We supply attachments to excavator builders, who sell them with their own machines under their own name. They ask for a rotating demolition and sorting grapple for excavators of 5 to 11 t, and we need a maker to design and build it.

1. Volume: 150 a year.
2. Mounting: CW10 hook-type quick coupler, 310 mm between the cheeks, hook shape to the coupler drawing. Some builders will want another coupler later on the same grapple.
3. Mass: 480 kg, coupler bracket included.
4. Height, hanging and closed: 1,500 mm at most.
5. Payload: 2,000 kg. A burst hose must not drop it.
6. Grip: at least 25 kN at each blade tip over the whole travel. Both shells move together. Either may hit an obstacle alone at full pressure.
7. Opening: at least 1,300 mm between the tips. The grapple must work in a 700 mm wide trench.
8. Closing, from fully open: 3 s or less.
9. Turning: endless both ways, at least 16 rpm and 1,250 Nm. A side knock must not break the drive.
10. Supply from the carrier: grip 300 bar and 40 l/min, two 12S ports, M20x1.5; turn 150 bar and 15 l/min, two 10L ports, M16x1.5. No electrics on the grapple.
11. Use: rubble, dust, mud and rain. Fines up to 25 mm must fall out of the load.
12. Service: cutting edges changed on site with hand tools; all bearings greasable; no loose hoses outside the grapple.

The maker should have plate cutting and forming, welding, machining, heat treatment and painting, with suppliers for castings, forgings, hydraulics, rubber and plastics.

The designer's answer:

**What the grapple must withstand**

1. **Ordinary grip.** The blade tips lie 715 mm from the shell pivots, so 25 kN needs at most 25 × 0.715 = 17.9 kNm on each shell.
2. **One shell alone.** The whole cylinder effort then reaches one shell. This case, not the payload, sizes pins, link and shell roots. Closed, the payload asks only 10 kN × 0.285 m = 2.9 kNm of each shell.

**Closing two shells with one cylinder**

3. **One cylinder lies across the frame, between the shells' levers.** The alternative is a cylinder from the frame to each shell. On a 105 mm lever each would need 17.9 / 0.105 = 170 kN, so a bore of over 85 mm: two nearly as large cylinders, and still something to keep the shells in step.
4. **Bore 90, rod 50.** With the shells shut, the lever arms are at their least, 82 and 128 mm; through the link, each shell gets the cylinder's force on an effective 103 mm. The shut tips press level, 0.657 m below the pivots, so the force needed is 25 × 0.657 / 0.103 = 159 kN before friction. A bore of 80 gives 151 kN at 300 bar and fails; 90 gives 191 kN.
5. **A link keeps the shells in step.** It runs from below the right pivot to above the left one, so the shells turn in opposite senses. Gear segments on pivots 570 mm apart would need a 285 mm pitch radius and fill the space the cylinder needs.
6. **The link is sized for 450 kN.** If the right shell alone meets the work when nearly shut, the link carries 191 × 128 / 54 = 453 kN. It is solid wear steel, 80 mm wide. Its bushes see 450,000 / (50 × 72) = 125 MPa, so they are case-hardened steel.
7. **Main pins are 60 mm, in 42CrMo4.** If the left shell alone meets the work, cylinder and link push together, about 580 kN on one pin. Each bush then bears 290,000 / (60 × 99) = 49 MPa. The barrel's surface comes within 81.6 − 55 = 26.6 mm of the right pin's axis, and a round pin would need 30. Two flats, 42 mm across, let the barrel pass.

**Shells that sort and survive**

8. **Slotted skins.** Each 8 mm wear-steel skin has 17 staggered slots, 32 mm wide, so 25 mm fines fall through. A closed skin would carry them to the truck.
9. **Moment path.** One shell alone can see 191 × 0.290 = 55 kNm. A 114.3 × 12.5 tube ties levers, ribs and cheeks together. Each outer lever and its rib meet under the tube and close a collar round it, so neither ends in a weld toe on the tube wall.
10. **Edges.** The shells are 600 mm wide for the trench. Each carries a 20 mm reversible blade on six M16 countersunk screws.

**Endless turning, with oil through the middle**

11. **Slewing ring and offset pinion.** A direct motor of about 625 cm³ would give the torque, but it would occupy the centre, where the oil must pass. A 160 cm³ motor drives a 17-tooth pinion in an 84-tooth ring instead: 320 Nm × 4.94 × 0.95 = 1,500 Nm at 150 bar.
12. **No brake and no worm.** A cross-port relief valve set to 170 bar lets a side knock turn the grapple instead of overloading the teeth.
13. **Ring screws.** With the full payload on one open tip, 0.72 m out, the moment is 14.4 kNm. The inner ring's twelve M12 screws see 4 × 14.4 / (12 × 0.375) = 12.8 kN at most from this moment, and (20 + 3.6) / 12 = 2 kN from the weight, far below their proof load of 82 kN. One shell alone can push a fixed obstacle with 55 / 0.715 = 77 kN, about 0.95 m below the ring; ring and screws have to be worked out for that.
14. **Oil path.** Two steel tubes lead to a central swivel. Its spindle turns with the frame and ends in a connection block. From there two DN10 hoses roll in a U beside the barrel, inside the side plates. Their tightest bend is estimated at 70 mm; they may go to 65. A trial over the whole stroke must show it.
15. **Load holding.** An overcentre valve sits on the barrel and feeds the cap end through welded steel pipe. No hose lies between valve and piston.

**A head that accepts other couplers**

16. The hook bracket is a separate weldment on twelve M20 bolts, so a builder's other coupler needs only another bracket. Its cheeks are 30 mm wear steel.

**Making 150 a year**

- Frame, shells, housing and bracket: mainly laser- or plasma-cut plate, welded. Castings would need a pattern for each shape, and wear plate arrives at 450 HB.
- S690 for the side plates; S355 for the other frame and housing plates; wear steel for shells, levers, hubs, bosses, foot strips, guard and link. Wear steel is welded warm.
- Pin seats are reamed in line after welding, because welding moves them.
- The housing plate's ring seat and both bores are cut in one set-up; they fix the 134 mm gear centre distance.
- Pins are turned, induction-hardened and ground. The pivots' bushes are turned, case-hardened and ground.
- Oil blocks are milled from bar.
- Bought: slewing ring, motor, holding valve, pinion bearing, seals, hoses, fittings and fasteners.

**Assembly and service**

1. Press in bushes and seals; bolt on the blades.
2. Build the cylinder and screw on its holding valve.
3. Stand the shells in a jig; pin link and cylinder between them.
4. Fit motor seat, pinion, swivel and motor to the housing, then slewing ring, frame and connection block.
5. Lower the frame over the levers and drive in the main pins.
6. Connect hoses through the side windows, grease, bleed and test.
7. Fit guard, covers and bracket.

Thirteen nipples grease pivots, pins, ball track, gear and pinion bearing. The cylinder's pins and the link's lower pin draw out in place.

**Check against the brief**

1. Volume: met; the processes suit 150 a year.
2. Coupler: 310 mm between cheeks is met. The hook shape isn't shown to fit: it must be laid over the coupler drawing, then tested on a coupler.
3. Mass: **missed**. Head 182, frame 116, shells 104 and 107, cylinder 30 and link 13 give an estimated 552 kg, 15% over. About 476 kg is the grapple without its bracket. Bracket, housing and shells must shed the 72 kg, and the brake's weight on top, in thinner plate, stronger where it is still S355; how much each can give has to be worked out for the one-shell case.
4. Height closed: met, 696 above the pivots + 659 below = 1,355 mm. It passes through 1,411 mm while closing.
5. Payload: shell moment and ring screws hold it on paper. The slewing ring and the hooks are to be tested under full load, and load holding with a hose disconnected.
6. Grip: 191 × 0.103 / 0.657 = 29.9 kN at the worst place, shells shut, before friction; 10% friction leaves 26.9. Friction is a guess, and 17% would miss, so 25 kN isn't shown: it has to be worked out for pins and seals, then tested. The link keeps the shells together. The one-shell case needs the sums on ring and main pins, then a test.
7. Opening: met, 1,440 mm. Trench: met, 600 mm shells and a bracket base 672 mm across its corners.
8. Closing: met, 63.6 cm² × 28.4 cm = 1.81 l, or 2.7 s.
9. Turning: met, about 18 rpm and 1,500 Nm. The relief valve yields to knocks; whether it opens fast enough in a hard one is to be tested.
10. Supply: met, with the ports asked for and no electrics.
11. Fines: met, 32 mm slots. The eyes of cylinder and link and the slewing ring are sealed. The main pivots have no seals and rely on fresh grease; their wear in mud is to be tested.
12. Service: met. Hex key and spanner free the blades, and all hoses run inside frame and housing. A pinion bearing sealed for life would be the one bearing that can't be greased, so it is an open one. A nipple in the housing plate's front rim feeds it from above, through the motor seat and the bearing's cover. The link's upper pin comes out only after the left main pin.

**Weak spots**

- Barrel and right main pin clear each other by only about 26.6 − 22.7 = 3.9 mm at the stroke's end, at the edge of the pin's flat. Tolerances and bush wear have to be set against that.
- At 580 kN the main pin's bending is estimated at 8.0 kNm, or 379 MPa. That has the load crowd towards the bosses; spread evenly over the bushes, it gives 290 × 0.078 = 22.6 kNm, over 1,000 MPa, and the pin yields. The true spread has to be worked out before release, and the pin thickened to suit. The side plate sees just over 355 MPa at one spot beside a boss. S355 would yield there, so the side plates are S690. Both need a strain test, and so do the link's two pins: they bend at about 608 MPa under 450 kN. 42CrMo4 yields at about 650 and would leave only 7%, so they are of 30CrNiMo8, which yields at about 900: 900 / 608 = 1.5. So are the cylinder's two, which look just like the link's upper pin and could be swapped with it. The lower link pin's grease hole isn't in that 1.5; its notch effect has to be worked out.
- Opening returns 58 l/min through 9 mm tubes, about 15 m/s, which heats the oil. The loss has to be worked out, and the buyer asked about less flow.
- Without a brake, an off-centre load can turn the grapple on a slope. The motor must get a spring-applied brake after all, slipping before a knock harms the teeth; its torque has to be worked out, and it adds weight.

The brake and the lighter plates aren't in the model below yet. I won't release it before both, and the main pins, are settled.

design.py (build123d, millimetres) builds the pieces and their assembly, and ends with product, the parts list, where each made piece names the folder of its shop programs. Its other words: bodies: what moves as one, the first standing still; joins: how the copies of a body hold; joints: a tree, each at 0 in the pose drawn; flexible: thin and springy; stops: copies that meet at the end of a range; loops: pins that close a linkage; couples: gears, screws, belts and cables; cables: drawn only; order: each copy with the way it comes from, and how far; show: about six seconds of the product at work; stands: false if it is held, hung or bolted down; mounted: what a wall, door or bench holds; part_of: the larger machine; digs: goes into the ground; carries: the load of its use; yearly: how many are made in a year; spec: the ratings, loads, sizes and flows of such a product; drives: what moves each axis; tools: tool points with their payload. Part 1 of 3:

FILE: design.py
"""Rotating demolition and sorting grapple, 480 kg, for excavators of 5 to 11 t."""

from math import acos, asin, atan2, cos, degrees, dist, hypot, pi, radians, sin, tan

from build123d import *

# Heights are measured from the shell pivots. On a shell, x runs outward from its pivot.

PIVOT_X = 285
HEAD_TURN = 6
LEAD_IN = 1
RUN_PLAY = 0.08  # off the shaft
PRESS = 0.08  # on the bush; its bore is left as much over, and closes to size as it goes in
SIDE_PLAY = 1  # to each side, between welded faces
PILOT_PLAY = 0.05  # off a spigot

# Shells
SHELL_WIDTH = 600
CHEEK_T = 12
SKIN_WIDTH = SHELL_WIDTH - 2 * CHEEK_T
BACK_CENTRE = (165, -175)
BACK_R = 246
NOSE_CENTRE = (118, 8)
NOSE_R = 62
THROAT = (132, -184, 130)
HEEL = (356, -520, 80)
SKIN_R, SKIN_T = 230, 8
LIP_SLOPE = 10  # of the straight part of the back
TUBE_D, TUBE_WALL = 114.3, 12.5  # levers and ribs bear on its wall
COLLAR_R = 68  # each lever and its rib meet under the tube in a butt weld, and close a collar round it
VENT_D = 4
SLOT_WIDTH, SLOT_LENGTH = 32, 148
SLOT_FIRST, SLOT_PITCH = 124, 183  # along the back, from its crown
SLOT_COLUMNS, SLOT_SPACING = 7, 75
CARRIER_FROM, CARRIER_TO, CARRIER_T = 270, 400, 15  # along the straight part
BLADE_AT, BLADE_WIDTH, BLADE_T = 355, 140, 20
BLADE_BEVEL, BLADE_LAND = 25, 4
BLADE_SEAT = CARRIER_T - SKIN_T
BLADE_SCREWS, BLADE_PITCH = 6, 100
BLADE_HOLE, BLADE_SINK = 17.5, 34
SHELL_RIB_T, SHELL_RIB_HIGH = 12, 25
SHELL_RIB_HAUNCH_R = 80  # from the collar into the rib
SHELL_RIB_TO, SHELL_RIB_TAPER, SHELL_RIB_TOE = 330, 50, 5  # along the straight part

# Levers, hubs and pins
# If the right shell alone meets the work, the link takes the cylinder's whole moment: 450 kN. Link, lugs, pins and bushes are sized for it.
# If the left shell alone meets it, cylinder and link push together: main pins, bushes, hubs and bosses are sized for 580 kN.
LEVER_IN, LEVER_T = 95, 20
LEVER_OUT = LEVER_IN + LEVER_T
LEVER_TOP_R, LEVER_WAIST_R, LEVER_HUB_R = 40, 46, 53
LEVER_SWEEP = (218, 292, 235)
LEVER_TOE = (228, 56)
SADDLE_END = 245  # the angle at which an inner lever leaves the tube's underside
WEB_LENGTH, WEB_T, WEB_SLOPE = 112, 6, 25
WEB_SEAT_FROM = 40  # from here on the web lies on the inner levers
ROD_PIN = (-35, 175)  # on the left shell
BARREL_PIN = (-10, 107)  # on the right shell; with the shells shut, the barrel passes just over the main pin
LINK_HIGH = (-19, 77)  # on the left shell
LINK_LOW = (-20, -78)  # on the right shell
MAIN_D, MAIN_SEAT = 60, 70
WAIST_FLATS, WAIST_LENGTH, WAIST_R = 42, 64, 5  # between the hubs; the flats lie along the load, and the barrel passes over one
PIN_D, PIN_SEAT = 50, 58
EYE_WIDTH, EYE_SEAL_T, GREASE_D = 80, 4, 4
BUSH_LENGTH = EYE_WIDTH - 2 * EYE_SEAL_T  # 53 MPa from the cylinder, and 125 from the link at most
LUG_IN, LUG_T = EYE_WIDTH / 2 + SIDE_PLAY, 20  # lugs and inner levers stand close beside the eyes, so that the pins hardly bend
LUG_OUT = LUG_IN + LUG_T
LUG_R = 42
LUG_WRAP_R, LUG_GAP = 68, (70, 185)  # between these angles the lug leaves the hub bare, and the barrel passes
HUB_IN, HUB_OUT, HUB_D, HUB_SPIGOT = 45, 141, 92, 84
HUB_NIPPLE_Y, HUB_NIPPLE_ANGLE = 130, 45
MAIN_BUSH_LENGTH, THRUST_D, THRUST_T, THRUST_FILLET = HUB_OUT - HUB_IN, 84, 3, 0.5
BARREL_EYE_WIDTH = 2 * (LEVER_IN - SIDE_PLAY)
EYE_R, EYE_FLAT, EYE_NOTCH = 42, 36, 112
ROD_EYE_R, ROD_EYE_FOOT, ROD_EYE_SOLE = 41, 39, 62
LINK_NECK, LINK_BLEND_R = 30, 60
LINK_EYE_R, LINK_CROWN, LINK_NIPPLE_ANGLE = 40, 3, -20  # each eye's rim is set outward by the crown
FLAG_R, LINK_FLAG_R, FLAG_TAIL_R, FLAG_REACH, FLAG_T = 32, 25, 16, 55, 10
FLAG_BORE, FLAG_WELD = 34, 5  # the pin's stub and its weld chamfer
FLAG_TURNS = {ROD_PIN: -55, BARREL_PIN: 140, LINK_HIGH: 128, LINK_LOW: 0}  # each locking screw swings clear of the frame
LOCK_WASHER = (13, 19.5, 2)  # a wedge-lock pair for M12
PIN_HEAD_D, PIN_HEAD_T, PIN_FLATS, PIN_SLOT = 66, 12, 45.8, 46.2
PIN_THREAD, PIN_TAIL = 30, 28  # M30x2
PIN_WASHER_D, PIN_WASHER_T, CASTLE_T, CASTLE_SLOT, COTTER_D = 80, 4, 18, 7, 6
PIN_GREASE_AT = 26  # from the head's face
NIPPLE_WELL_D, SMALL_WELL_D, NIPPLE_WELL = 22, 18, 12

# Cylinder, measured from the barrel's pin
BORE, BARREL_D, ROD_D = 90, 110, 50
CAP_T, CAP_SPIGOT, WELD_BEVEL = 10, 6, 6
WELD_ROOT_D = BORE + 2  # the cap's weld goes through the barrel's whole wall, and the spigot backs its root
BARREL_FROM = EYE_FLAT + CAP_T
CAP_FACE = BARREL_FROM + CAP_SPIGOT
PISTON_T, RELIEF_D, PISTON_RELIEF, GLAND_RELIEF = 40, 80, 10, 8
PISTON_SPANNER_R, PISTON_SPANNER_D = 29, 10  # it is tightened to 850 Nm
GUIDE_GROOVE = (87, 13, 22.7)  # diameter, from, to
PISTON_GROOVE = (74.5, 28, 34.3)
ROD_THREAD, ROD_SEAT, ROD_THREAD_END = 36, 38, 26  # M36x2
BACKUP_T = 1.4
ROD_GROOVE = (34, 30.8, 37)  # an O-ring between two back-up rings
ROD_REACH = 426  # piston's back to the rod's pin
GLAND_AT, GLAND_T, GLAND_FLANGE = 380, 54, 7
GLAND_THREAD, GLAND_THREAD_FROM = 95, 26  # M95x2
GLAND_GROOVE = (85.2, 11.5, 17)  # an O-ring and its back-up ring
GUIDE_SEAT, GUIDE_LENGTH = 55, 25
SEAL_GROOVE = (60, 31, 39)
WIPER_GROOVE = (58, 45, 50)
SPANNER_R, SPANNER_D = 40, 8
BARREL_LENGTH = GLAND_AT + GLAND_T - GLAND_FLANGE - BARREL_FROM
BARREL_THREAD_FROM = GLAND_AT + GLAND_THREAD_FROM + 1 - BARREL_FROM
CAP_PORT, ROD_PORT, GLAND_LOCK = 61, 384, 416
OIL_D, PILOT_D = 10, 4
PORT_BLOCK = (28, 80, 30)  # width, reach from the axis, length
PORT_BLOCK_AT = BARREL_FROM + WELD_BEVEL
ROD_BLOCK, ROD_BLOCK_ANGLE = (32, 78, 30), 43  # below the level, on the far side
BARREL_PORTS = ((OIL_D, CAP_PORT, -90), (PILOT_D, ROD_PORT, -90), (OIL_D, ROD_PORT, 90 + ROD_BLOCK_ANGLE))  # diameter, along, angle from the top
PAD = (56, 80, 76)
VALVE_WIDTH, VALVE_T, VALVE_PORTS, VALVE_SCREWS = 70, 40, 48, 40  # the pitches of its ports along, and of its screws across
PAD_AT = ROD_PORT - VALVE_PORTS / 2 - PAD[2] / 2
PIPE_D, PIPE_WALL, PIPE_Y, PIPE_SOCKET = 16, 2.5, 68, 8
PIPE_AT = PORT_BLOCK_AT + PORT_BLOCK[2] - PIPE_SOCKET
PIPE_LENGTH = PAD_AT + PIPE_SOCKET - PIPE_AT
EYE_NIPPLE_ANGLE = 65

# Frame
SIDE_IN, SIDE_T = 155, 15
SIDE_OUT = SIDE_IN + SIDE_T
FRAME_LENGTH, FRAME_WIDTH = 440, 388
TOP_UNDER, TOP_T = 227, 18  # under the slewing ring
FACING = 2  # taken off the slewing ring's two seats after welding
FRAME_TOP = TOP_UNDER + TOP_T
TOP_OPENING = (260, 290, 100)
OVERFLOW_X, OVERFLOW_D = 143, 6  # spent grease and water leave the gear here
FLOOR_TOP, FLOOR_T, FLOOR_GAP = FRAME_TOP - 1, 6, 0.2  # the gear's floor closes the opening
PIVOT_R, EDGE_SLOPE = 52, 31.5
EDGE_STRIP = (10, 35, 210)
EDGE_START = 14
RIB_X, RIB_T = 206, 12
RIB_HIGH = FRAME_WIDTH / 2 - SIDE_OUT
FOOT_UNDER, FOOT_T, FOOT_HALF, FOOT_STEP = -86, 10, 235, 13  # with the shells open, the link's lower pin draws out under the side plate
WAVE_X, WAVE_SLOPE, WAVE_R = 110, 10, 40
GUARD_HALF, GUARD_WIDTH, GUARD_T = 186, 324, 10  # it takes the 91 kN with which the shells press a stone against it
GUARD_SCREW = (169, 138)
EAR_IN, EAR_WIDTH = 122, 40
PIVOT_BOSS_D, PIVOT_SPIGOT, BOSS_FACE = 84, 80, 200
BOSS_IN = HUB_OUT + THRUST_T + SIDE_PLAY  # a boss bears on its pin on both sides of the side plate
COVER_SCREWS = ((-170, 33), (170, 33), (109, 180), (-109, 180))
COVER_R, COVER_T = 17, 6
WINDOW = ((-122, 62), (122, 62), (84, 152), (-84, 152))
WINDOW_R = 20

# Rotator
RING_D, RING_HIGH, RING_GAP = 508, 47, 5
RING_REBATE = (2, 10)  # deep, high
RACE_R, BALL_D = 207, 20
OUTER_BORE, INNER_D = 2 * RACE_R + 1, 2 * RACE_R - 1  # the housing and the frame centre the rings by these
RING_TOP = FRAME_TOP + RING_GAP + RING_HIGH
OUTER_SCREWS, OUTER_SCREW_R, OUTER_SCREW_SINK = 18, 237, 13  # no hole lies under a wall of the housing
INNER_SCREWS, INNER_SCREW_R, INNER_THREAD = 12, 187.5, 34
INNER_SCREW_START, INNER_SCREW_SINK = 15, 9  # the four that lie outside the side plates are sunk
RING_NIPPLE_ANGLE, RING_NIPPLE_Z = -135, 22
GEAR_GREASE_D = 6  # a nipple in the far rim of the housing's plate feeds the teeth
MODULE, PINION_TEETH, RING_TEETH, BACKLASH = 4, 17, 84, 0.3
RING_PITCH_R = MODULE * RING_TEETH / 2
MOTOR_OFFSET = MODULE * (RING_TEETH - PINION_TEETH) / 2
PINION_FOOT, PINION_FACE, PINION_COLLAR_D = 252, 42, 57
PINION_TIP_R = MODULE * (PINION_TEETH / 2 + 0.8)  # stub teeth: it lifts out through its seat
BEARING_BORE, BEARING_D, BEARING_T, BEARING_AT = 50, 80, 16, 301  # 6010, open, so that grease passes through it
JOURNAL_D = BEARING_BORE + 0.015  # k5
CIRCLIP_D, CIRCLIP_T = 47, 2  # DIN 471 for a shaft of 50
END_PLAY = 1.5
SEAT_D, SEAT_SPIGOT, SEAT_T, SEAT_MOUTH, BEARING_COVER_BORE = 132, 94, 22, 75, 72
SEAT_SCREW_R, SEAT_SCREW_SINK = 56, 8.5
MOTOR_PILOT_D, MOTOR_PILOT, MOTOR_HOLES = 82.55, 6, 106.4  # SAE A two-bolt flange
MOTOR_FLANGE_T, MOTOR_D, MOTOR_LENGTH = 16, 86, 142
SHAFT_D, SHAFT_OUT = 32, 68
KEY = (10, 8, 45)  # DIN 6885
KEY_AT, KEYSEAT, KEYWAY_TO = 5, 5, 19.3
VALVE_X, PORT_X, TURN_PORTS = 100, 75, (392, 432)
SWIVEL_BORE, SWIVEL_D, SWIVEL_PILOT, SWIVEL_FLANGE_D, SWIVEL_FLANGE_T = 50, 86, 80, 120, 12
SWIVEL_TOP, SWIVEL_SCREW_R, SWIVEL_FLAT, SWIVEL_TURN = 420, 51, 40, 45
GRIP_PORTS = (348, 388)
SWIVEL_SEALS = (328, 368, 408)
SWIVEL_SEAL_GROOVE, GALLERY = (58, 5), (56, 20)  # in the body: diameter, width
OIL_GROOVE, RAMP = (47, 12), 4  # the spindle's cross holes lie below its face, between ramps that spare the seals
SPINDLE_FOOT, SPINDLE_FOOT_D, SPINDLE_PLAY, SPINDLE_CAP_T = FLOOR_TOP - FLOOR_T - 1, 66, 0.2, 8
SPINDLE_FLATS, SPINDLE_FLATS_HIGH, SPINDLE_FLOAT = 52, 8, 1
DUCT_Y, DUCT_D, SPINDLE_SCREW_X, CAP_SCREW_X = 12, 14, 24, 11
FACE_SEAL, FACE_SEAL_SEAT = (15, 2.5), (20, 2)  # an O-ring's bore and cord, and its seat's diameter and depth
BLOCK_SIDE, BLOCK_HIGH = 70, 30
BLOCK_FOOT = SPINDLE_FOOT - BLOCK_HIGH
BLOCK_PORT = SPINDLE_FOOT - BLOCK_HIGH / 2
GRIP_STUD, TURN_STUD = 18, 16  # ISO 9974 ports, M18x1.5 and M16x1.5
GRIP_UNION, TURN_UNION = 20, 16  # ISO 8434-1, 12S (M20x1.5) and 10L (M16x1.5)
HOSE_END, STUD_LENGTH, TURN_BORE = 35, 12, 8
ELBOW_DROP, ELBOW_REACH, ELBOW_R, ELBOW_DROOP = 55, 62, 20, 10
HOSE_LOOP, HOSE_LOOP_R = (75, 125), 78  # the centre and radius of the two loops to the cylinder

# Housing
PLATE_T = 18
PLATE_SPIGOT_R, PLATE_SPIGOT_FLATS = (OUTER_BORE - PILOT_PLAY) / 2, 356  # its underside is faced round this spigot
TOP_SEAT = (160, (INNER_D + PILOT_PLAY) / 2)  # the frame's top is faced between these radii
PLATE_TOP = RING_TOP + PLATE_T
WALL_HIGH, WALL_IN, WALL_T, WALL_HALF = 148, 137, 15, 195
WALL_OUT = WALL_IN + WALL_T
FRONT_R, FRONT_T = 228, 8
PORT_WALL_T, DRAIN, DRAIN_X = 12, (20, 10), 110
GUSSET_HALF, GUSSET_T, GUSSET_FOOT, GUSSET_TOP = 60, 8, 228, 190
FLANGE_UNDER, FLANGE_T = PLATE_TOP + WALL_HIGH, 15
FLANGE_OPENING = (256, -205, 172, 60)  # width, from, to, radius

# Coupler bracket, 310 between the cheeks as for a CW10 quick coupler
BASE_SIZE, BASE_T, BASE_CORNER = (402, 546), 20, 8
BASE_UNDER = FLANGE_UNDER + FLANGE_T
BASE_TOP = BASE_UNDER + BASE_T
BASE_HOLE_Y, BASE_HOLE_D = -122, 120
BOLT_X, BOLT_Y, BOLT_INNER_X, BOLT_INNER_Y = 178, 250, 79, 125
BOLTS = [(sx * x, sy * y) for x, y in ((BOLT_X, BOLT_Y), (BOLT_INNER_X, BOLT_Y), (BOLT_X, BOLT_INNER_Y)) for sx in (1, -1) for sy in (1, -1)]
SLIT = 4
HOOK_IN, HOOK_T = 155, 30
NUT_NOTCH = (32, 33)
HOOK_OUTLINE = ((-228, 0, 0), (226, 0, 0), (236, 23, -10), (254, 33, 0), (184, 128, 70), (172, 190, 8), (176, 152, -29),
                (0, 62, 135), (-83, 158, 14), (-123, 150, -23), (-161, 160, 13), (-222, 129, 9), (-183, 107, -11), (-172, 36, 58))  # (y, height, radius)
CROSS_RIB_Y, CROSS_RIB_T, CROSS_RIB_HIGH = 25, 20, 85
DROP = ((0, 27, 5), (0, 52, 15))  # the lifting eye in the cross rib
LOOP_REACH, LOOP_BAR, LOOP_T, LOOP_R = 42, 19, 20, 12
FRONT_LOOP = (-195, 54, 78)  # y, foot above the base, height
REAR_LOOP = (200, 102, 90)


def polar(r, angle, centre=(0, 0)):
    return centre[0] + r * cos(radians(angle)), centre[1] + r * sin(radians(angle))


def swung(point, angle):
    return polar(hypot(*point), degrees(atan2(point[1], point[0])) + angle)


def lip(along, out=0):
    """A place on the straight part of a shell's back: along it, and out from the skin."""
    return polar(along, -90 - LIP_SLOPE, polar(SKIN_R + out, -LIP_SLOPE, BACK_CENTRE))


def span(right, left, angle=0):
    """The distance between a pin of the right shell and one of the left, with both opened by angle."""
    a, b = swung(right, angle), swung(left, angle)
    return dist((PIVOT_X + a[0], a[1]), (-PIVOT_X - b[0], b[1]))


BLADE_TIP = lip(BLADE_AT + BLADE_WIDTH / 2, BLADE_SEAT + BLADE_LAND)
PIVOT_HEIGHT = -BLADE_TIP[1]
BLADE_EDGE = lip(BLADE_AT + BLADE_WIDTH / 2, BLADE_SEAT)  # where the two blades meet
SHUT_ANGLE = degrees(atan2(BLADE_EDGE[0], -BLADE_EDGE[1]) + asin(PIVOT_X / hypot(*BLADE_EDGE)))
RIGHT_OPEN, LEFT_OPEN = 10.53, 10.63  # with the piston on the cap
LINK_LENGTH = span(LINK_LOW, LINK_HIGH)
CYLINDER_LENGTH = span(BARREL_PIN, ROD_PIN)
STROKE_IN = CAP_FACE + ROD_REACH - CYLINDER_LENGTH
STROKE_OUT = span(BARREL_PIN, ROD_PIN, -SHUT_ANGLE) - CYLINDER_LENGTH
# The skin starts where its inner face meets the tube.
NOSE_WAY = (NOSE_CENTRE[0] - BACK_CENTRE[0], NOSE_CENTRE[1] - BACK_CENTRE[1])
SKIN_START = degrees(atan2(NOSE_WAY[1], NOSE_WAY[0]) - acos(((SKIN_R - SKIN_T) ** 2 + hypot(*NOSE_WAY) ** 2 - TUBE_D**2 / 4) / (2 * (SKIN_R - SKIN_T) * hypot(*NOSE_WAY))))
SKIN_ARC = SKIN_R * radians(90 + LIP_SLOPE)
SLOTS = [(SLOT_SPACING * (k - SLOT_COLUMNS // 2), SLOT_FIRST + SLOT_PITCH * (row + (1 - k % 2) / 2)) for k in range(SLOT_COLUMNS) for row in range(2 + k % 2)]
WEB_FOOT = polar(TUBE_D / 2, 90 - WEB_SLOPE, NOSE_CENTRE)
WAVE_KNEE = (WAVE_X, FOOT_UNDER + WAVE_R + FOOT_T)
WAVE_CROWN = WAVE_KNEE[1] - (2 * WAVE_R + FOOT_T - WAVE_X * sin(radians(WAVE_SLOPE))) / cos(radians(WAVE_SLOPE))
EDGE_FOOT = polar(PIVOT_R, EDGE_SLOPE, (PIVOT_X, 0))
EDGE_TOP_X = EDGE_FOOT[0] - (TOP_UNDER - EDGE_FOOT[1]) * tan(radians(EDGE_SLOPE))
INNER_SCREW_AT = [polar(INNER_SCREW_R, INNER_SCREW_START + 360 * k / INNER_SCREWS) for k in range(INNER_SCREWS)]
SUNK_SCREW_AT = [(x, y) for x, y in INNER_SCREW_AT if abs(y) > SIDE_OUT]
FRONT_ANGLE = degrees(asin(WALL_IN / FRONT_R))
GUSSET_SLOPE = degrees(atan2(GUSSET_FOOT - GUSSET_TOP, WALL_HIGH))
GUSSET_COVER_LENGTH = 150
MOTOR_FACE = PLATE_TOP + SEAT_T
PINION_LENGTH = MOTOR_FACE - MOTOR_PILOT - END_PLAY - PINION_FOOT
SPINDLE_LENGTH = SWIVEL_TOP + SPINDLE_PLAY - SPINDLE_FOOT
BOSS_LENGTH = BOSS_FACE - BOSS_IN
MAIN_PIN_SHOULDER = 2 * BOSS_FACE
COTTER_AT = MAIN_PIN_SHOULDER + PIN_WASHER_T + CASTLE_T - CASTLE_SLOT / 2
UP = (Align.CENTER, Align.CENTER, Align.MIN)
DOWN = (Align.CENTER, Align.CENTER, Align.MAX)


def belt(*circles):
    """The outline that runs anticlockwise round circles (x, y, r), tangent to each: r < 0 is a hollow, r = 0 a corner."""
    ways = [degrees(atan2(b[1] - a[1], b[0] - a[0]) - asin((b[2] - a[2]) / dist(a[:2], b[:2]))) for a, b in zip(circles, circles[1:] + circles[:1])]
    edges = []
    for k, (x, y, r) in enumerate(circles):
        come, go, ahead = ways[k - 1], ways[k], circles[(k + 1) % len(circles)]
        if r:
            sweep = (go - come) % 360 if r > 0 else -((come - go) % 360)
            edges.append(Edge.make_three_point_arc(*(polar(r, come - 90 + sweep * f, (x, y)) for f in (0, 0.5, 1))))
        edges.append(Edge.make_line(polar(r, go - 90, (x, y)), polar(ahead[2], go - 90, ahead)))
    return Face(Wire(edges))


def half_section(*corners):
    """Half the section of a turned piece, from corners (diameter, z)."""
    return Face(Wire.make_polygon([(d / 2, 0, z) for d, z in corners]))


def ring_section(bore, outside, low, high, inner=0, outer=0):
    """Half the section of a ring, with its inner and outer edges chamfered."""
    out = [(outside - 2 * outer, low), (outside, low + outer), (outside, high - outer), (outside - 2 * outer, high)] if outer else [(outside, low), (outside, high)]
    within = [(bore + 2 * inner, high), (bore, high - inner), (bore, low + inner), (bore + 2 * inner, low)] if inner else [(bore, high), (bore, low)]
    return half_section(*out, *within)


def facing(point, outward):
    return Plane(origin=point, z_dir=outward)


def back_point(run, r):
    """A place on the skin at radius r, run from the crown along the back, and the angle of its normal."""
    if run > SKIN_ARC:
        return lip(run - SKIN_ARC, r - SKIN_R), -LIP_SLOPE
    angle = 90 - degrees(run / SKIN_R)
    return polar(r, angle, BACK_CENTRE), angle


def back_band(start, end, inner, outer):
    """The skin's section between two runs and two radii."""
    sides = []
    for r in (inner, outer):
        turn = min(end, SKIN_ARC)
        sides.append([Edge.make_three_point_arc(*(back_point(s, r)[0] for s in (start, (start + turn) / 2, turn)))] if start < SKIN_ARC else [])
        if end > SKIN_ARC:
            sides[-1].append(Edge.make_line(back_point(max(start, SKIN_ARC), r)[0], back_point(end, r)[0]))
    return Face(Wire([*sides[0], *sides[1], *(Edge.make_line(back_point(s, inner)[0], back_point(s, outer)[0]) for s in (start, end))]))


def wave(rise, half):
    """The frame's wavy underside, rise above the foot strip's lower face, from left to right."""
    knee = WAVE_R + FOOT_T - rise
    return ((-half, FOOT_UNDER + rise, 0), (-WAVE_X, WAVE_KNEE[1], knee), (0, WAVE_CROWN, -WAVE_R - rise), (*WAVE_KNEE, knee), (half, FOOT_UNDER + rise, 0))


def wave_band(low, high, half):
    return belt(*wave(low, half), *((x, y, -r) for x, y, r in reversed(wave(high, half))))


def gear_outline(teeth, thickness, low, high):
    """Involute teeth of 20 degrees between two radii, of that thickness on the pitch circle; the first points along +x."""
    pitch = MODULE * teeth / 2
    base = pitch * cos(radians(20))
    involute = lambda r: tan(acos(min(base / r, 1))) - acos(min(base / r, 1))
    half = lambda r: degrees(thickness / pitch / 2 + involute(pitch) - involute(r))
    foot = max(base, low)
    radii = [foot + (high - foot) * f for f in (0, 0.4, 1)]
    edges = []
    for k in range(teeth):
        mid, step = 360 * k / teeth, 360 / teeth
        for side in (-1, 1):
            edges.append(Edge.make_three_point_arc(*(polar(r, mid + side * half(r)) for r in radii)))
            if low < foot:
                edges.append(Edge.make_line(polar(low, mid + side * half(foot)), polar(foot, mid + side * half(foot))))
        edges.append(Edge.make_three_point_arc(*(polar(high, mid + side * half(high)) for side in (-1, 0, 1))))
        edges.append(Edge.make_three_point_arc(*(polar(low, a) for a in (mid + half(foot), mid + step / 2, mid + step - half(foot)))))
    return Face(Wire(edges))


# ---------------------------------------------------------------- shells


def make_shell_cheek():
    with BuildPart() as cheek:
        proud = BACK_R - SKIN_R
        extrude(belt((*lip(CARRIER_TO, -SKIN_T), 0), (*lip(CARRIER_TO, BLADE_SEAT), 0), (*lip(CARRIER_FROM + 10, BLADE_SEAT), 0), (*lip(CARRIER_FROM - 10, proud), 0),
                     (*BACK_CENTRE, BACK_R), (*NOSE_CENTRE, NOSE_R), (*THROAT[:2], -THROAT[2]), HEEL), amount=CHEEK_T)
    return cheek.part


def make_shell_skin():
    inner, end = SKIN_R - SKIN_T, SLOT_WIDTH / 2
    with BuildPart() as skin:
        extrude(back_band(SKIN_R * radians(90 - SKIN_START), SKIN_ARC + CARRIER_FROM, inner, SKIN_R), amount=SKIN_WIDTH / 2, both=True)
        for across, start in SLOTS:
            runs = (start + end, start + SLOT_LENGTH - end)
            extrude(Pos(Z=across) * back_band(*runs, inner - 2, SKIN_R + 2), amount=end, both=True, mode=Mode.SUBTRACT)
            for point, angle in (back_point(run, SKIN_R) for run in runs):
                with Locations(Plane(origin=(*point, across), x_dir=(0, 0, 1), z_dir=(*polar(1, angle), 0))):
                    Hole(end, SKIN_T + 3)
    return skin.part


def make_shell_rib():
    """It stands inside the skin, under a lever, from the lever's end under the tube down onto the blade's carrier."""
    foot, crest = SKIN_R - SKIN_T, -SKIN_T - SHELL_RIB_HIGH
    with BuildPart() as rib:
        with BuildSketch() as outline:
            with Locations(Pos(*NOSE_CENTRE) * Rot(Z=180)):  # its half of the collar
                Circle(COLLAR_R)
                Rectangle(COLLAR_R, 2 * COLLAR_R, align=(Align.MIN, Align.CENTER), mode=Mode.SUBTRACT)
            with Locations(BACK_CENTRE):
                Circle(foot, mode=Mode.INTERSECT)
            add(back_band(SKIN_R * radians(85 - SKIN_START), SKIN_ARC + SHELL_RIB_TO, foot - SHELL_RIB_HIGH, foot))
            fillet(outline.vertices().sort_by_distance((*polar(COLLAR_R, 0, NOSE_CENTRE), 0))[0], SHELL_RIB_HAUNCH_R)
        extrude(amount=SHELL_RIB_T)
        with BuildSketch():
            Polygon(lip(SHELL_RIB_TO - SHELL_RIB_TAPER, crest), lip(SHELL_RIB_TO, crest), lip(SHELL_RIB_TO, -SKIN_T - SHELL_RIB_TOE), align=None)
            with Locations(NOSE_CENTRE):
                Circle(TUBE_D / 2)
        extrude(amount=SHELL_RIB_T, mode=Mode.SUBTRACT)
    return rib.part


def make_shell_tube():
    with BuildPart() as tube:
        with BuildSketch():
            Circle(TUBE_D / 2)
            Circle(TUBE_D / 2 - TUBE_WALL, mode=Mode.SUBTRACT)
        extrude(amount=SKIN_WIDTH / 2, both=True)
        with Locations(facing((TUBE_D / 2, 0, 0), (1, 0, 0))):
            Hole(VENT_D / 2, TUBE_WALL + 2)
    return tube.part


def make_blade_carrier():
    with BuildPart() as carrier:
        with BuildSketch():
            with Locations(((CARRIER_FROM + CARRIER_TO) / 2 - BLADE_AT, 0)):
                Rectangle(CARRIER_TO - CARRIER_FROM, SKIN_WIDTH)
        extrude(amount=CARRIER_T)
        with GridLocations(0, BLADE_PITCH, 1, BLADE_SCREWS):
            Hole(BLADE_HOLE / 2)
    return carrier.part


def make_blade():
    """Reversible: both long edges are bevelled."""
    half = BLADE_WIDTH / 2
    with BuildPart() as blade:
        with BuildSketch(Plane.XZ):
            Polygon((-half, 0), (half, 0), (half, BLADE_LAND), (half - BLADE_BEVEL, BLADE_T), (BLADE_BEVEL - half, BLADE_T), (-half, BLADE_LAND), align=None)
        extrude(amount=SHELL_WIDTH / 2, both=True)
        with Locations((0, 0, BLADE_T)), GridLocations(0, BLADE_PITCH, 1, BLADE_SCREWS):
            CounterSinkHole(BLADE_HOLE / 2, BLADE_SINK / 2, counter_sink_angle=90)
    return blade.part


def flag_screw_at(pin):
    return polar(FLAG_REACH, FLAG_TURNS[pin], pin)


def lever(pins):
    with BuildPart() as plate:
        extrude(belt((LEVER_TOE[0], 0, 0), (*LEVER_TOE, 0), (*LEVER_SWEEP[:2], -LEVER_SWEEP[2]), (*ROD_PIN, LEVER_TOP_R), (*LINK_HIGH, LEVER_WAIST_R),
                     (0, 0, LEVER_HUB_R), (*NOSE_CENTRE, COLLAR_R)), amount=LEVER_T)
        with BuildSketch():  # the saddle on skin and tube
            with Locations(BACK_CENTRE):
                Circle(SKIN_R)
            with Locations((NOSE_CENTRE[0], 0)):
                Rectangle(SKIN_R, SKIN_R, align=(Align.MIN, Align.CENTER), mode=Mode.INTERSECT)
            with Locations(NOSE_CENTRE):
                Circle(TUBE_D / 2)
        extrude(amount=LEVER_T, mode=Mode.SUBTRACT)
        Hole(HUB_SPIGOT / 2 + 0.2)
        with Locations(*pins):
            Hole(PIN_D / 2)
        with Locations(*map(flag_screw_at, pins)):
            Hole(12 / 2)  # M12
    return plate.part


def make_right_lever():
    return lever([BARREL_PIN])


def make_left_lever():
    return lever([ROD_PIN, LINK_HIGH])


def make_inner_lever():
    """Two of them flank the eyes of rod and link in the left shell; they lie under the web"""
    web = [(*polar(along, 180 - WEB_SLOPE, WEB_FOOT), 0) for along in (WEB_SEAT_FROM, WEB_LENGTH)]
    with BuildPart() as plate:
        extrude(belt((*NOSE_CENTRE, 0), *web, (*ROD_PIN, LEVER_TOP_R), (*LINK_HIGH, LEVER_WAIST_R), (0, 0, LEVER_HUB_R),
                     (*polar(TUBE_D / 2 - 2, SADDLE_END, NOSE_CENTRE), 0)), amount=LUG_T)
        with Locations(NOSE_CENTRE):
            Hole(TUBE_D / 2)
        Hole(HUB_SPIGOT / 2 + 0.2)
        with Locations(ROD_PIN, LINK_HIGH):
            Hole(PIN_D / 2)
    return plate.part


def make_lever_web():
    with BuildPart() as web:
        with BuildSketch():
            Rectangle(WEB_LENGTH, 2 * LEVER_IN, align=(Align.MAX, Align.CENTER))
        extrude(amount=WEB_T)
    return web.part


def make_link_lug():
    """It wraps half of the shell's tube, and most of a hub."""
    with BuildPart() as lug:
        extrude(belt((*LINK_LOW, LUG_R), (*NOSE_CENTRE, LUG_WRAP_R), (0, 0, LEVER_HUB_R)), amount=LUG_T)
        with BuildSketch():
            with Locations(Pos(*NOSE_CENTRE) * Rot(Z=bearing_of(LINK_LOW, NOSE_CENTRE))):
                Circle(TUBE_D / 2)
                with Locations((-2, 0)):
                    Rectangle(2 * LUG_WRAP_R, 3 * LUG_WRAP_R, align=(Align.MIN, Align.CENTER))
            Circle(HUB_SPIGOT / 2 + 0.2)
            Polygon((0, 0), *(polar(2 * LEVER_HUB_R, angle) for angle in (LUG_GAP[0], sum(LUG_GAP) / 2, LUG_GAP[1])), align=None)
        extrude(amount=LUG_T, mode=Mode.SUBTRACT)
        with Locations(LINK_LOW):
            Hole(PIN_D / 2)
        with Locations(flag_screw_at(LINK_LOW)):
            Hole(12 / 2)  # M12
    return lug.part


def make_hub():
    """Its outer weld stops short of the locking plate of the link's upper pin."""
    step, length = LEVER_OUT - HUB_IN, HUB_OUT - HUB_IN
    with BuildPart() as hub:
        revolve(half_section((MAIN_SEAT + 2, 0), (HUB_SPIGOT - 2, 0), (HUB_SPIGOT, LEAD_IN), (HUB_SPIGOT, step), (HUB_D, step), (HUB_D, length - LEAD_IN),
                             (HUB_D - 2, length), (MAIN_SEAT + 2, length), (MAIN_SEAT, length - LEAD_IN), (MAIN_SEAT, LEAD_IN)), Axis.Z)
        with Locations(facing((HUB_D / 2, 0, HUB_NIPPLE_Y - HUB_IN), (1, 0, 0))):
            Hole(10 / 2, HUB_D / 4)  # M10x1
    return hub.part


def make_main_bush():
    """Case-hardened and ground: if the left shell alone meets the work, the link pushes with the cylinder, and both bear on the main pins."""
    bore, seat, length, groove = MAIN_D + PRESS, MAIN_SEAT + PRESS, MAIN_BUSH_LENGTH + THRUST_T, HUB_OUT + THRUST_T - HUB_NIPPLE_Y
    with BuildPart() as bush:
        revolve(half_section((bore + 2, 0), (THRUST_D, 0), (THRUST_D, THRUST_T), (seat, THRUST_T), (seat, length - LEAD_IN), (seat - 2, length),
                             (bore + 2, length), (bore, length - LEAD_IN), (bore, LEAD_IN)), Axis.Z)
        fillet(bush.edges().filter_by(GeomType.CIRCLE).filter_by_position(Axis.Z, THRUST_T - 0.1, THRUST_T + 0.1).sort_by(SortBy.RADIUS)[0], THRUST_FILLET)
        revolve(ring_section(0, MAIN_D + 2, groove - 3, groove + 3), Axis.Z, mode=Mode.SUBTRACT)
        with Locations(facing((seat / 2, 0, groove), (1, 0, 0))):
            Hole(GREASE_D / 2, MAIN_D / 4)
    return bush.part


def make_eye_bush():
    """Case-hardened and ground, with a grease groove and its hole."""
    middle = BUSH_LENGTH / 2
    with BuildPart() as bush:
        revolve(ring_section(PIN_D + PRESS, PIN_SEAT + PRESS, 0, BUSH_LENGTH, LEAD_IN / 2, LEAD_IN / 2), Axis.Z)
        revolve(ring_section(0, PIN_D + 2, middle - 3, middle + 3), Axis.Z, mode=Mode.SUBTRACT)
        with Locations(facing((PIN_SEAT / 2, 0, middle), (1, 0, 0))):
            Hole(GREASE_D / 2, PIN_D / 4)
    return bush.part


def seat_section(width):
    """Half the bore of an eye: it takes the bush, and a seal in each mouth."""
    return half_section((0, 0), (PIN_SEAT + 2 * LEAD_IN, 0), (PIN_SEAT, LEAD_IN), (PIN_SEAT, width - LEAD_IN), (PIN_SEAT + 2 * LEAD_IN, width), (0, width))


def make_link_bar():
    """One solid bar, as wide as its eyes; the lower eye lies at the origin"""
    rise = LINK_NECK / 2 + LINK_BLEND_R
    run = ((LINK_EYE_R + LINK_BLEND_R) ** 2 - rise**2) ** 0.5 + 5
    low, high = -LINK_CROWN, LINK_LENGTH + LINK_CROWN
    side = [(x, rise, -LINK_BLEND_R) for x in (low + run, high - run)]
    with BuildPart() as bar:
        extrude(belt((low, 0, LINK_EYE_R), *((x, -y, r) for x, y, r in side), (high, 0, LINK_EYE_R), *reversed(side)), amount=EYE_WIDTH)
        for x in (0, LINK_LENGTH):
            revolve(Pos(X=x) * seat_section(EYE_WIDTH), Axis((x, 0, 0), (0, 0, 1)), mode=Mode.SUBTRACT)
        with Locations(facing((*polar(LINK_EYE_R, LINK_NIPPLE_ANGLE, (high, 0)), EYE_WIDTH / 2), (*polar(1, LINK_NIPPLE_ANGLE), 0))):
            Hole(10 / 2, LINK_EYE_R / 2)  # M10x1
    return bar.part


def make_main_pin():
    """No hole crosses it where it bends: its nipple keeps it from rusting into the boss, and the hubs' nipples feed the bushes."""
    shank, end = MAIN_D - RUN_PLAY, MAIN_PIN_SHOULDER + PIN_TAIL
    with BuildPart() as pin:
        revolve(half_section((0, 0), (PIN_HEAD_D - 2, 0), (PIN_HEAD_D, LEAD_IN), (PIN_HEAD_D, PIN_HEAD_T), (shank, PIN_HEAD_T), (shank, MAIN_PIN_SHOULDER - LEAD_IN),
                             (shank - 2, MAIN_PIN_SHOULDER), (PIN_THREAD, MAIN_PIN_SHOULDER), (PIN_THREAD, end - 1.5), (PIN_THREAD - 3, end), (0, end)), Axis.Z)
        revolve(ring_section(PIN_THREAD - 3, PIN_THREAD + 1, MAIN_PIN_SHOULDER, MAIN_PIN_SHOULDER + 3), Axis.Z, mode=Mode.SUBTRACT)
        with GridLocations(0, PIN_FLATS + PIN_HEAD_T, 1, 2):
            Box(PIN_HEAD_D, PIN_HEAD_T, PIN_HEAD_T, align=UP, mode=Mode.SUBTRACT)
        with BuildSketch(Plane.YZ):
            with Locations((0, BOSS_FACE)), GridLocations(WAIST_FLATS + MAIN_D, 0, 2, 1):
                RectangleRounded(MAIN_D, WAIST_LENGTH, WAIST_R)
        extrude(amount=MAIN_D / 2, both=True, mode=Mode.SUBTRACT)
        Hole(NIPPLE_WELL_D / 2, NIPPLE_WELL)
        Hole(10 / 2, NIPPLE_WELL + 10)  # M10x1
        Hole(9 / 2, PIN_GREASE_AT + 5)
        with Locations(facing((0, shank / 2, PIN_GREASE_AT), (0, 1, 0))):
            Hole(5 / 2, shank / 2)
        with Locations(facing((0, 0, COTTER_AT), (1, 0, 0))):
            Hole(COTTER_D / 2)
    return pin.part


def flag_pin_section(half):
    """A pin that reaches half to each side of the middle plane. Its locking plate is welded in the stub's chamfer, on the outer side, and dressed flush."""
    shank, end = PIN_D - RUN_PLAY, FLAG_T + 2 * half
    return half_section((0, 0), (FLAG_BORE - 2 * FLAG_WELD, 0), (FLAG_BORE, FLAG_WELD), (FLAG_BORE, FLAG_T), (shank, FLAG_T), (shank, end - LEAD_IN), (shank - 2, end), (0, end))


def make_lever_pin():
    with BuildPart() as pin:
        revolve(flag_pin_section(LEVER_OUT), Axis.Z)
    return pin.part


def make_link_pin():
    middle = FLAG_T + LUG_OUT
    with BuildPart() as pin:
        revolve(flag_pin_section(LUG_OUT), Axis.Z)
        Hole(SMALL_WELL_D / 2, NIPPLE_WELL)
        Hole(10 / 2, NIPPLE_WELL + 10)  # M10x1
        Hole(9 / 2, middle + 5)
        with Locations(facing((0, PIN_D / 2, middle), (0, 1, 0))):
            Hole(GREASE_D / 2, PIN_D / 2)
    return pin.part


def flag(r):
    with BuildPart() as plate:
        extrude(belt((0, 0, r), (FLAG_REACH, 0, FLAG_TAIL_R)), amount=FLAG_T)
        Hole(FLAG_BORE / 2 + 0.2)
        with Locations((FLAG_REACH, 0)):
            Hole(13.5 / 2)
    return plate.part


def make_locking_plate():
    return flag(FLAG_R)


def make_link_locking_plate():
    """It is small enough to pass the lever's hub."""
    return flag(LINK_FLAG_R)


# ---------------------------------------------------------------- cylinder


def make_barrel():
    thread_from = BARREL_THREAD_FROM
    with BuildPart() as barrel:
        revolve(half_section((BORE, 0), (WELD_ROOT_D, 0), (BARREL_D, WELD_BEVEL), (BARREL_D, BARREL_LENGTH), (GLAND_THREAD + 2, BARREL_LENGTH), (GLAND_THREAD, BARREL_LENGTH - LEAD_IN),
                             (GLAND_THREAD, thread_from), (GLAND_THREAD + 1, thread_from), (GLAND_THREAD + 1, thread_from - 4), (BORE + 2, thread_from - 4), (BORE, thread_from - 6)), Axis.Z)
        for d, along, angle in BARREL_PORTS:
            with Locations(facing((*polar(BARREL_D / 2, angle), along - BARREL_FROM), (*polar(1, angle), 0))):
                Hole(d / 2, BORE / 4)
        with Locations(facing((-BARREL_D / 2, 0, GLAND_LOCK - BARREL_FROM), (-1, 0, 0))):
            Hole(6 / 2, BORE / 4)  # M6
    return barrel.part


def make_barrel_cap():
    spigot, end = BORE - 0.1, CAP_T + CAP_SPIGOT
    with BuildPart() as cap:
        revolve(half_section((0, 0), (BARREL_D - 2, 0), (BARREL_D, LEAD_IN), (BARREL_D, CAP_T - WELD_BEVEL), (WELD_ROOT_D, CAP_T), (spigot, CAP_T), (spigot, end - LEAD_IN), (spigot - 2, end), (0, end)), Axis.Z)
    return cap.part


def make_cylinder_eye():
    """The barrel's eye fills the room between the levers; its two bushes reach in behind the cap."""
    with BuildPart() as eye:
        revolve(ring_section(0, 2 * EYE_R, 0, BARREL_EYE_WIDTH, outer=LEAD_IN), Axis.Z)
        revolve(seat_section(BARREL_EYE_WIDTH), Axis.Z, mode=Mode.SUBTRACT)
        with Locations((-EYE_FLAT, 0, BARREL_EYE_WIDTH / 2)):
            Box(EYE_R, 2 * EYE_R, EYE_NOTCH, align=(Align.MAX, Align.CENTER, Align.CENTER), mode=Mode.SUBTRACT)
        with Locations(facing((*polar(EYE_R, EYE_NIPPLE_ANGLE), BARREL_EYE_WIDTH / 2), (*polar(1, EYE_NIPPLE_ANGLE), 0))):
            Hole(10 / 2, EYE_R / 2)  # M10x1
    return eye.part


def make_rod_eye():
    """A solid eye; its sole is friction-welded to the whole end of the rod."""
    with BuildPart() as eye:
        extrude(belt((0, 0, ROD_EYE_R), (-ROD_EYE_FOOT, ROD_EYE_SOLE / 2, 0), (-ROD_EYE_FOOT, -ROD_EYE_SOLE / 2, 0)), amount=EYE_WIDTH)
        revolve(seat_section(EYE_WIDTH), Axis.Z, mode=Mode.SUBTRACT)
        with Locations(facing((*polar(ROD_EYE_R, EYE_NIPPLE_ANGLE), EYE_WIDTH / 2), (*polar(1, EYE_NIPPLE_ANGLE), 0))):
            Hole(10 / 2, ROD_EYE_R / 2)  # M10x1
    return eye.part


def saddle(width, reach):
    """The section of a block that sits on the barrel."""
    with BuildSketch() as section:
        Rectangle(width, reach, align=(Align.CENTER, Align.MIN))
        Circle(BARREL_D / 2, mode=Mode.SUBTRACT)
    return section.sketch


def make_port_block():
    """It leads the feed pipe into the barrel's cap end."""
    width, reach, length = PORT_BLOCK
    port = CAP_PORT - PORT_BLOCK_AT
    with BuildPart() as block:
        extrude(saddle(width, reach), amount=length)
        with Locations((0, PIPE_Y, length)):
            CounterBoreHole(OIL_D / 2, PIPE_D / 2 + 0.1, PIPE_SOCKET, length - port + OIL_D / 2)
        with Locations(facing((0, BARREL_D / 2 - 1, port), (0, -1, 0))):
            Hole(OIL_D / 2, PIPE_Y - BARREL_D / 2 + 1)
    return block.part


def make_feed_pipe():
    with BuildPart() as pipe:
        revolve(ring_section(PIPE_D - 2 * PIPE_WALL, PIPE_D, 0, PIPE_LENGTH), Axis.Z)
    return pipe.part

def make_valve_pad():
    """One port leads from the holding valve into the feed pipe; the other brings it the rod side's pressure."""
    width, reach, length = PAD
    feed, pilot = (length - VALVE_PORTS) / 2, (length + VALVE_PORTS) / 2
    with BuildPart() as pad:
        extrude(saddle(width, reach), amount=length)
        with Locations(facing((0, PIPE_Y, 0), (0, 0, -1))):
            CounterBoreHole(OIL_D / 2, PIPE_D / 2 + 0.1, PIPE_SOCKET, feed + OIL_D / 2)
        with Locations(facing((0, reach, feed), (0, 1, 0))):
            Hole(OIL_D / 2, reach - PIPE_Y)
        with Locations(facing((0, reach, pilot), (0, 1, 0))):
            Hole(PILOT_D / 2, reach / 2)
        with Locations(*(facing((side * VALVE_SCREWS / 2, reach, z), (0, 1, 0)) for side in (1, -1) for z in (feed, pilot))):
            Hole(8 / 2, 17)  # M8
            Hole(6.8 / 2, 21)
    return pad.part


def make_rod_port_block():
    """Its port points away from the barrel, so that a spanner has room."""
    width, reach, length = ROD_BLOCK
    with BuildPart() as block:
        extrude(saddle(width, reach), amount=length)
        with Locations(facing((0, reach, length / 2), (0, 1, 0))):
            Hole(GRIP_STUD / 2, 15)
            Hole((GRIP_STUD - 1.5) / 2, 18)
            Hole(OIL_D / 2, reach / 2)
    return block.part


def make_piston():
    outside = BORE - 0.2
    with BuildPart() as piston:
        revolve(half_section((ROD_THREAD + 2, 0), (RELIEF_D, 0), (RELIEF_D, PISTON_RELIEF), (outside, PISTON_RELIEF), (outside, PISTON_T - LEAD_IN), (outside - 2, PISTON_T), (ROD_SEAT + 2, PISTON_T),
                             (ROD_SEAT, PISTON_T - LEAD_IN), (ROD_SEAT, ROD_THREAD_END), (ROD_THREAD, ROD_THREAD_END), (ROD_THREAD, LEAD_IN)), Axis.Z)
        for d, low, high in (GUIDE_GROOVE, PISTON_GROOVE):
            revolve(ring_section(d, BORE, low, high), Axis.Z, mode=Mode.SUBTRACT)
        with Locations(facing((BORE / 2, 0, sum(GUIDE_GROOVE[1:]) / 2), (1, 0, 0))):
            Hole(8 / 2, BORE / 2)  # M8
        with Locations(facing((0, 0, 0), (0, 0, -1))), GridLocations(0, 2 * PISTON_SPANNER_R, 1, 2):
            Hole(PISTON_SPANNER_D / 2, PISTON_SPANNER_D)
    return piston.part


def make_piston_rod():
    rod, seat, end = ROD_D - RUN_PLAY, ROD_SEAT - RUN_PLAY, ROD_REACH - ROD_EYE_FOOT
    with BuildPart() as piston_rod:
        revolve(half_section((0, 1), (ROD_THREAD - 3, 1), (ROD_THREAD, 2.5), (ROD_THREAD, ROD_THREAD_END + 2), (seat, ROD_THREAD_END + 2), (seat, PISTON_T), (rod - 2, PISTON_T),
                             (rod, PISTON_T + 3), (rod, end), (0, end)), Axis.Z)
        for d, low, high in ((ROD_THREAD - 3, ROD_THREAD_END - 2, ROD_THREAD_END + 2), ROD_GROOVE):
            revolve(ring_section(d, ROD_D, low, high), Axis.Z, mode=Mode.SUBTRACT)
    return piston_rod.part


def make_gland():
    pilot, neck, bore = BORE - 0.1, GLAND_T - GLAND_FLANGE, ROD_D + 0.4
    with BuildPart() as gland:
        revolve(half_section((GUIDE_SEAT + 2, 0), (RELIEF_D, 0), (RELIEF_D, GLAND_RELIEF), (pilot - 2, GLAND_RELIEF), (pilot, GLAND_RELIEF + LEAD_IN), (pilot, GLAND_THREAD_FROM), (GLAND_THREAD - 3, GLAND_THREAD_FROM),
                             (GLAND_THREAD, GLAND_THREAD_FROM + 1.5), (GLAND_THREAD, neck), (BARREL_D, neck), (BARREL_D, GLAND_T - LEAD_IN), (BARREL_D - 2, GLAND_T),
                             (bore, GLAND_T), (bore, GUIDE_LENGTH), (GUIDE_SEAT, GUIDE_LENGTH), (GUIDE_SEAT, LEAD_IN)), Axis.Z)
        for d, low, high in (GLAND_GROOVE, (GLAND_THREAD - 3, neck - 4, neck)):
            revolve(ring_section(d, BARREL_D, low, high), Axis.Z, mode=Mode.SUBTRACT)
        for d, low, high in (SEAL_GROOVE, WIPER_GROOVE):
            revolve(ring_section(0, d, low, high), Axis.Z, mode=Mode.SUBTRACT)
        with Locations((0, 0, GLAND_T)), PolarLocations(SPANNER_R, 2):
            Hole(SPANNER_D / 2, SPANNER_D)
    return gland.part


def make_guide_bush():
    with BuildPart() as bush:
        revolve(ring_section(ROD_D + PRESS, GUIDE_SEAT + PRESS, 0, GUIDE_LENGTH, LEAD_IN / 2, LEAD_IN / 2), Axis.Z)
    return bush.part


# ---------------------------------------------------------------- frame


def make_side_plate():
    with BuildPart() as plate:
        end = [(FOOT_HALF, FOOT_UNDER + FOOT_T + FOOT_STEP, 0), (PIVOT_X, 0, PIVOT_R), (EDGE_TOP_X, TOP_UNDER, 0)]
        extrude(belt(*wave(FOOT_T, FOOT_HALF), *end, *((-x, y, r) for x, y, r in reversed(end))), amount=SIDE_T)
        extrude(belt(*((x, y, WINDOW_R) for x, y in WINDOW)), amount=SIDE_T, mode=Mode.SUBTRACT)
        with GridLocations(2 * PIVOT_X, 0, 2, 1):
            Hole(PIVOT_SPIGOT / 2 + 0.2)
        with Locations(*COVER_SCREWS):
            Hole(10 / 2)  # M10
    return plate.part


def make_top_plate():
    with BuildPart() as plate:
        with BuildSketch():
            Rectangle(FRAME_LENGTH, FRAME_WIDTH)
            RectangleRounded(*TOP_OPENING, mode=Mode.SUBTRACT)
        extrude(amount=TOP_T + FACING)
        revolve(ring_section(2 * TOP_SEAT[0], 2 * TOP_SEAT[1], TOP_T, TOP_T + FACING), Axis.Z, mode=Mode.SUBTRACT)
        with GridLocations(2 * OVERFLOW_X, 0, 2, 1):
            Hole(OVERFLOW_D / 2)
        with Locations(*INNER_SCREW_AT):
            Hole(13.5 / 2)
        with Locations(*(facing((x, y, 0), (0, 0, -1)) for x, y in SUNK_SCREW_AT)):
            Hole(20 / 2, INNER_SCREW_SINK)
    return plate.part


def make_gear_floor():
    """It keeps grease in and grit out. Its hole turns the swivel's spindle with the frame, and lets it find its own centre"""
    length, width, corner = TOP_OPENING
    with BuildPart() as floor:
        with BuildSketch():
            RectangleRounded(length - 2 * FLOOR_GAP, width - 2 * FLOOR_GAP, corner - FLOOR_GAP)
        extrude(amount=FLOOR_T)
        with BuildSketch():
            Circle(SPINDLE_FOOT_D / 2 + SPINDLE_FLOAT)
            Rectangle(length, SPINDLE_FLATS + 2 * SPINDLE_FLOAT, mode=Mode.INTERSECT)
        extrude(amount=FLOOR_T, mode=Mode.SUBTRACT)
    return floor.part


def make_frame_rib():
    with BuildPart() as rib:
        with BuildSketch():
            Rectangle(RIB_T, RIB_HIGH)
        extrude(amount=TOP_UNDER - FOOT_UNDER - FOOT_T)
    return rib.part


def make_edge_strip():
    with BuildPart() as strip:
        with BuildSketch():
            Rectangle(*EDGE_STRIP[:2])
        extrude(amount=EDGE_STRIP[2])
    return strip.part


def make_foot_strip():
    with BuildPart() as strip:
        extrude(Plane.XZ.offset(-SIDE_IN) * wave_band(0, FOOT_T, FOOT_HALF), amount=FRAME_WIDTH / 2 - SIDE_IN, dir=(0, 1, 0))
        with BuildSketch(Plane.XY.offset(FOOT_UNDER)) as ears:  # they take the guard's screws
            with Locations((0, SIDE_IN)), GridLocations(2 * GUARD_SCREW[0], 0, 2, 1):
                Rectangle(EAR_WIDTH, SIDE_IN - EAR_IN, align=(Align.CENTER, Align.MAX))
            fillet(ears.vertices().group_by(Axis.Y)[0], FOOT_T)
        extrude(amount=FOOT_T)
        with Locations((0, GUARD_SCREW[1], FOOT_UNDER)), GridLocations(2 * GUARD_SCREW[0], 0, 2, 1):
            Hole(10 / 2)  # M10
    return strip.part


def make_guard_plate():
    with BuildPart() as guard:
        extrude(Plane.XZ * wave_band(-GUARD_T, 0, GUARD_HALF), amount=GUARD_WIDTH / 2, both=True)
        with Locations((0, 0, FOOT_UNDER)), GridLocations(2 * GUARD_SCREW[0], 2 * GUARD_SCREW[1], 2, 2):
            Hole(11 / 2)
    return guard.part


def pivot_boss_section():
    step, length = SIDE_OUT - BOSS_IN, BOSS_LENGTH
    return half_section((MAIN_D + 2, 0), (PIVOT_SPIGOT - 2, 0), (PIVOT_SPIGOT, LEAD_IN), (PIVOT_SPIGOT, step), (PIVOT_BOSS_D, step), (PIVOT_BOSS_D, length - LEAD_IN),
                        (PIVOT_BOSS_D - 2, length), (MAIN_D + 2, length), (MAIN_D, length - LEAD_IN), (MAIN_D, LEAD_IN))


def make_nut_boss():
    with BuildPart() as pivot_boss:
        revolve(pivot_boss_section(), Axis.Z)
    return pivot_boss.part


def make_head_boss():
    """Its slot takes the flats of the main pin's head."""
    with BuildPart() as pivot_boss:
        revolve(pivot_boss_section(), Axis.Z)  # the bore runs on through the slot's walls, so that the shank goes in
        with Locations((0, 0, BOSS_LENGTH)):
            Box(PIVOT_BOSS_D + 2, PIN_SLOT, PIN_HEAD_T, align=DOWN, mode=Mode.SUBTRACT)
    return pivot_boss.part


def make_cover():
    with BuildPart() as cover:
        extrude(belt(*((x, y, COVER_R) for x, y in COVER_SCREWS)), amount=COVER_T)
        with Locations(*COVER_SCREWS):
            Hole(11 / 2)
    return cover.part


# ---------------------------------------------------------------- rotator


def make_housing_plate():
    """Its spigot and its two bores are cut in one set-up: they set the gears' distance, and centre the swivel."""
    with BuildPart() as plate:
        with BuildSketch():
            Circle(RING_D / 2)
        extrude(amount=PLATE_T)
        with BuildSketch():
            Circle(PLATE_SPIGOT_R)
            Rectangle(PLATE_SPIGOT_FLATS, RING_D, mode=Mode.INTERSECT)
        extrude(amount=-FACING)
        Hole(SWIVEL_PILOT / 2)
        with Locations((0, -MOTOR_OFFSET)):
            Hole(SEAT_SPIGOT / 2)
            with PolarLocations(SEAT_SCREW_R, 4, 45):
                Hole(8 / 2)  # M8
        with PolarLocations(OUTER_SCREW_R, OUTER_SCREWS):
            Hole(12 / 2)  # M12
        with PolarLocations(SWIVEL_SCREW_R, 4, 45 + SWIVEL_TURN):
            Hole(8 / 2)  # M8
        with Locations(facing((0, RING_D / 2, PLATE_T / 2), (0, 1, 0))):
            CounterBoreHole(9 / 2, 10 / 2, 10, RING_D / 2 - RING_PITCH_R + GEAR_GREASE_D / 2)  # M10x1
        with Locations(facing((0, -RING_D / 2, PLATE_T / 2), (0, -1, 0))):  # to the pinion's bearing, through the motor seat
            CounterBoreHole(9 / 2, 10 / 2, 10, RING_D / 2 - MOTOR_OFFSET - SEAT_SPIGOT / 2 + 1)  # M10x1
        with Locations(facing((0, RING_PITCH_R, -FACING), (0, 0, -1))):
            Hole(GEAR_GREASE_D / 2, FACING + PLATE_T / 2)
    return plate.part


def make_side_wall():
    with BuildPart() as wall:
        with BuildSketch():
            Rectangle(2 * WALL_HALF, WALL_HIGH, align=(Align.CENTER, Align.MIN))
        extrude(amount=WALL_T)
    return wall.part


def make_front_wall():
    with BuildPart() as wall:
        with BuildSketch(Plane.XZ):
            with Locations((FRONT_R, 0)):
                Rectangle(FRONT_T, WALL_HIGH, align=(Align.MAX, Align.MIN))
        revolve(axis=Axis.Z, revolution_arc=2 * FRONT_ANGLE)
    return wall.part


def make_port_wall():
    with BuildPart() as wall:
        with BuildSketch():
            Rectangle(2 * WALL_IN, WALL_HIGH, align=(Align.CENTER, Align.MIN))
            with GridLocations(2 * DRAIN_X, 0, 2, 1):  # rain runs out here
                Rectangle(*DRAIN, align=(Align.CENTER, Align.MIN), mode=Mode.SUBTRACT)
        extrude(amount=PORT_WALL_T)
        with Locations(*((-PORT_X, z - PLATE_TOP) for z in GRIP_PORTS)):
            Hole(GRIP_UNION / 2 + 0.5)
        with Locations(*((PORT_X, z - PLATE_TOP) for z in TURN_PORTS)):
            Hole(TURN_UNION / 2 + 0.5)
    return wall.part


def make_gusset():
    with BuildPart() as gusset:
        with BuildSketch():
            Polygon((WALL_OUT, 0), (GUSSET_FOOT, 0), (GUSSET_TOP, WALL_HIGH), (WALL_OUT, WALL_HIGH), align=None)
        extrude(amount=GUSSET_T)
    return gusset.part


def make_gusset_cover():
    with BuildPart() as cover:
        with BuildSketch():
            Rectangle(GUSSET_COVER_LENGTH, 2 * (GUSSET_HALF - GUSSET_T))
        extrude(amount=GUSSET_T)
    return cover.part


def bolted_outline():
    """The outline of the housing's flange and the bracket's base, with the bolt holes and the two slits in front."""
    with BuildSketch() as outline:
        RectangleRounded(*BASE_SIZE, BASE_CORNER)
        with Locations(*BOLTS):
            Circle(22 / 2, mode=Mode.SUBTRACT)
        with Locations((0, -BOLT_Y)), GridLocations(2 * BOLT_INNER_X, 0, 2, 1):
            Rectangle(SLIT, BASE_SIZE[1] / 2 - BOLT_Y, align=(Align.CENTER, Align.MAX), mode=Mode.SUBTRACT)
    return outline.sketch


def make_housing_flange():
    width, front, rear, corner = FLANGE_OPENING
    with BuildPart() as flange:
        extrude(bolted_outline(), amount=FLANGE_T)
        with BuildSketch():
            with Locations((0, (front + rear) / 2)):
                RectangleRounded(width, rear - front, corner)
        extrude(amount=FLANGE_T, mode=Mode.SUBTRACT)
    return flange.part
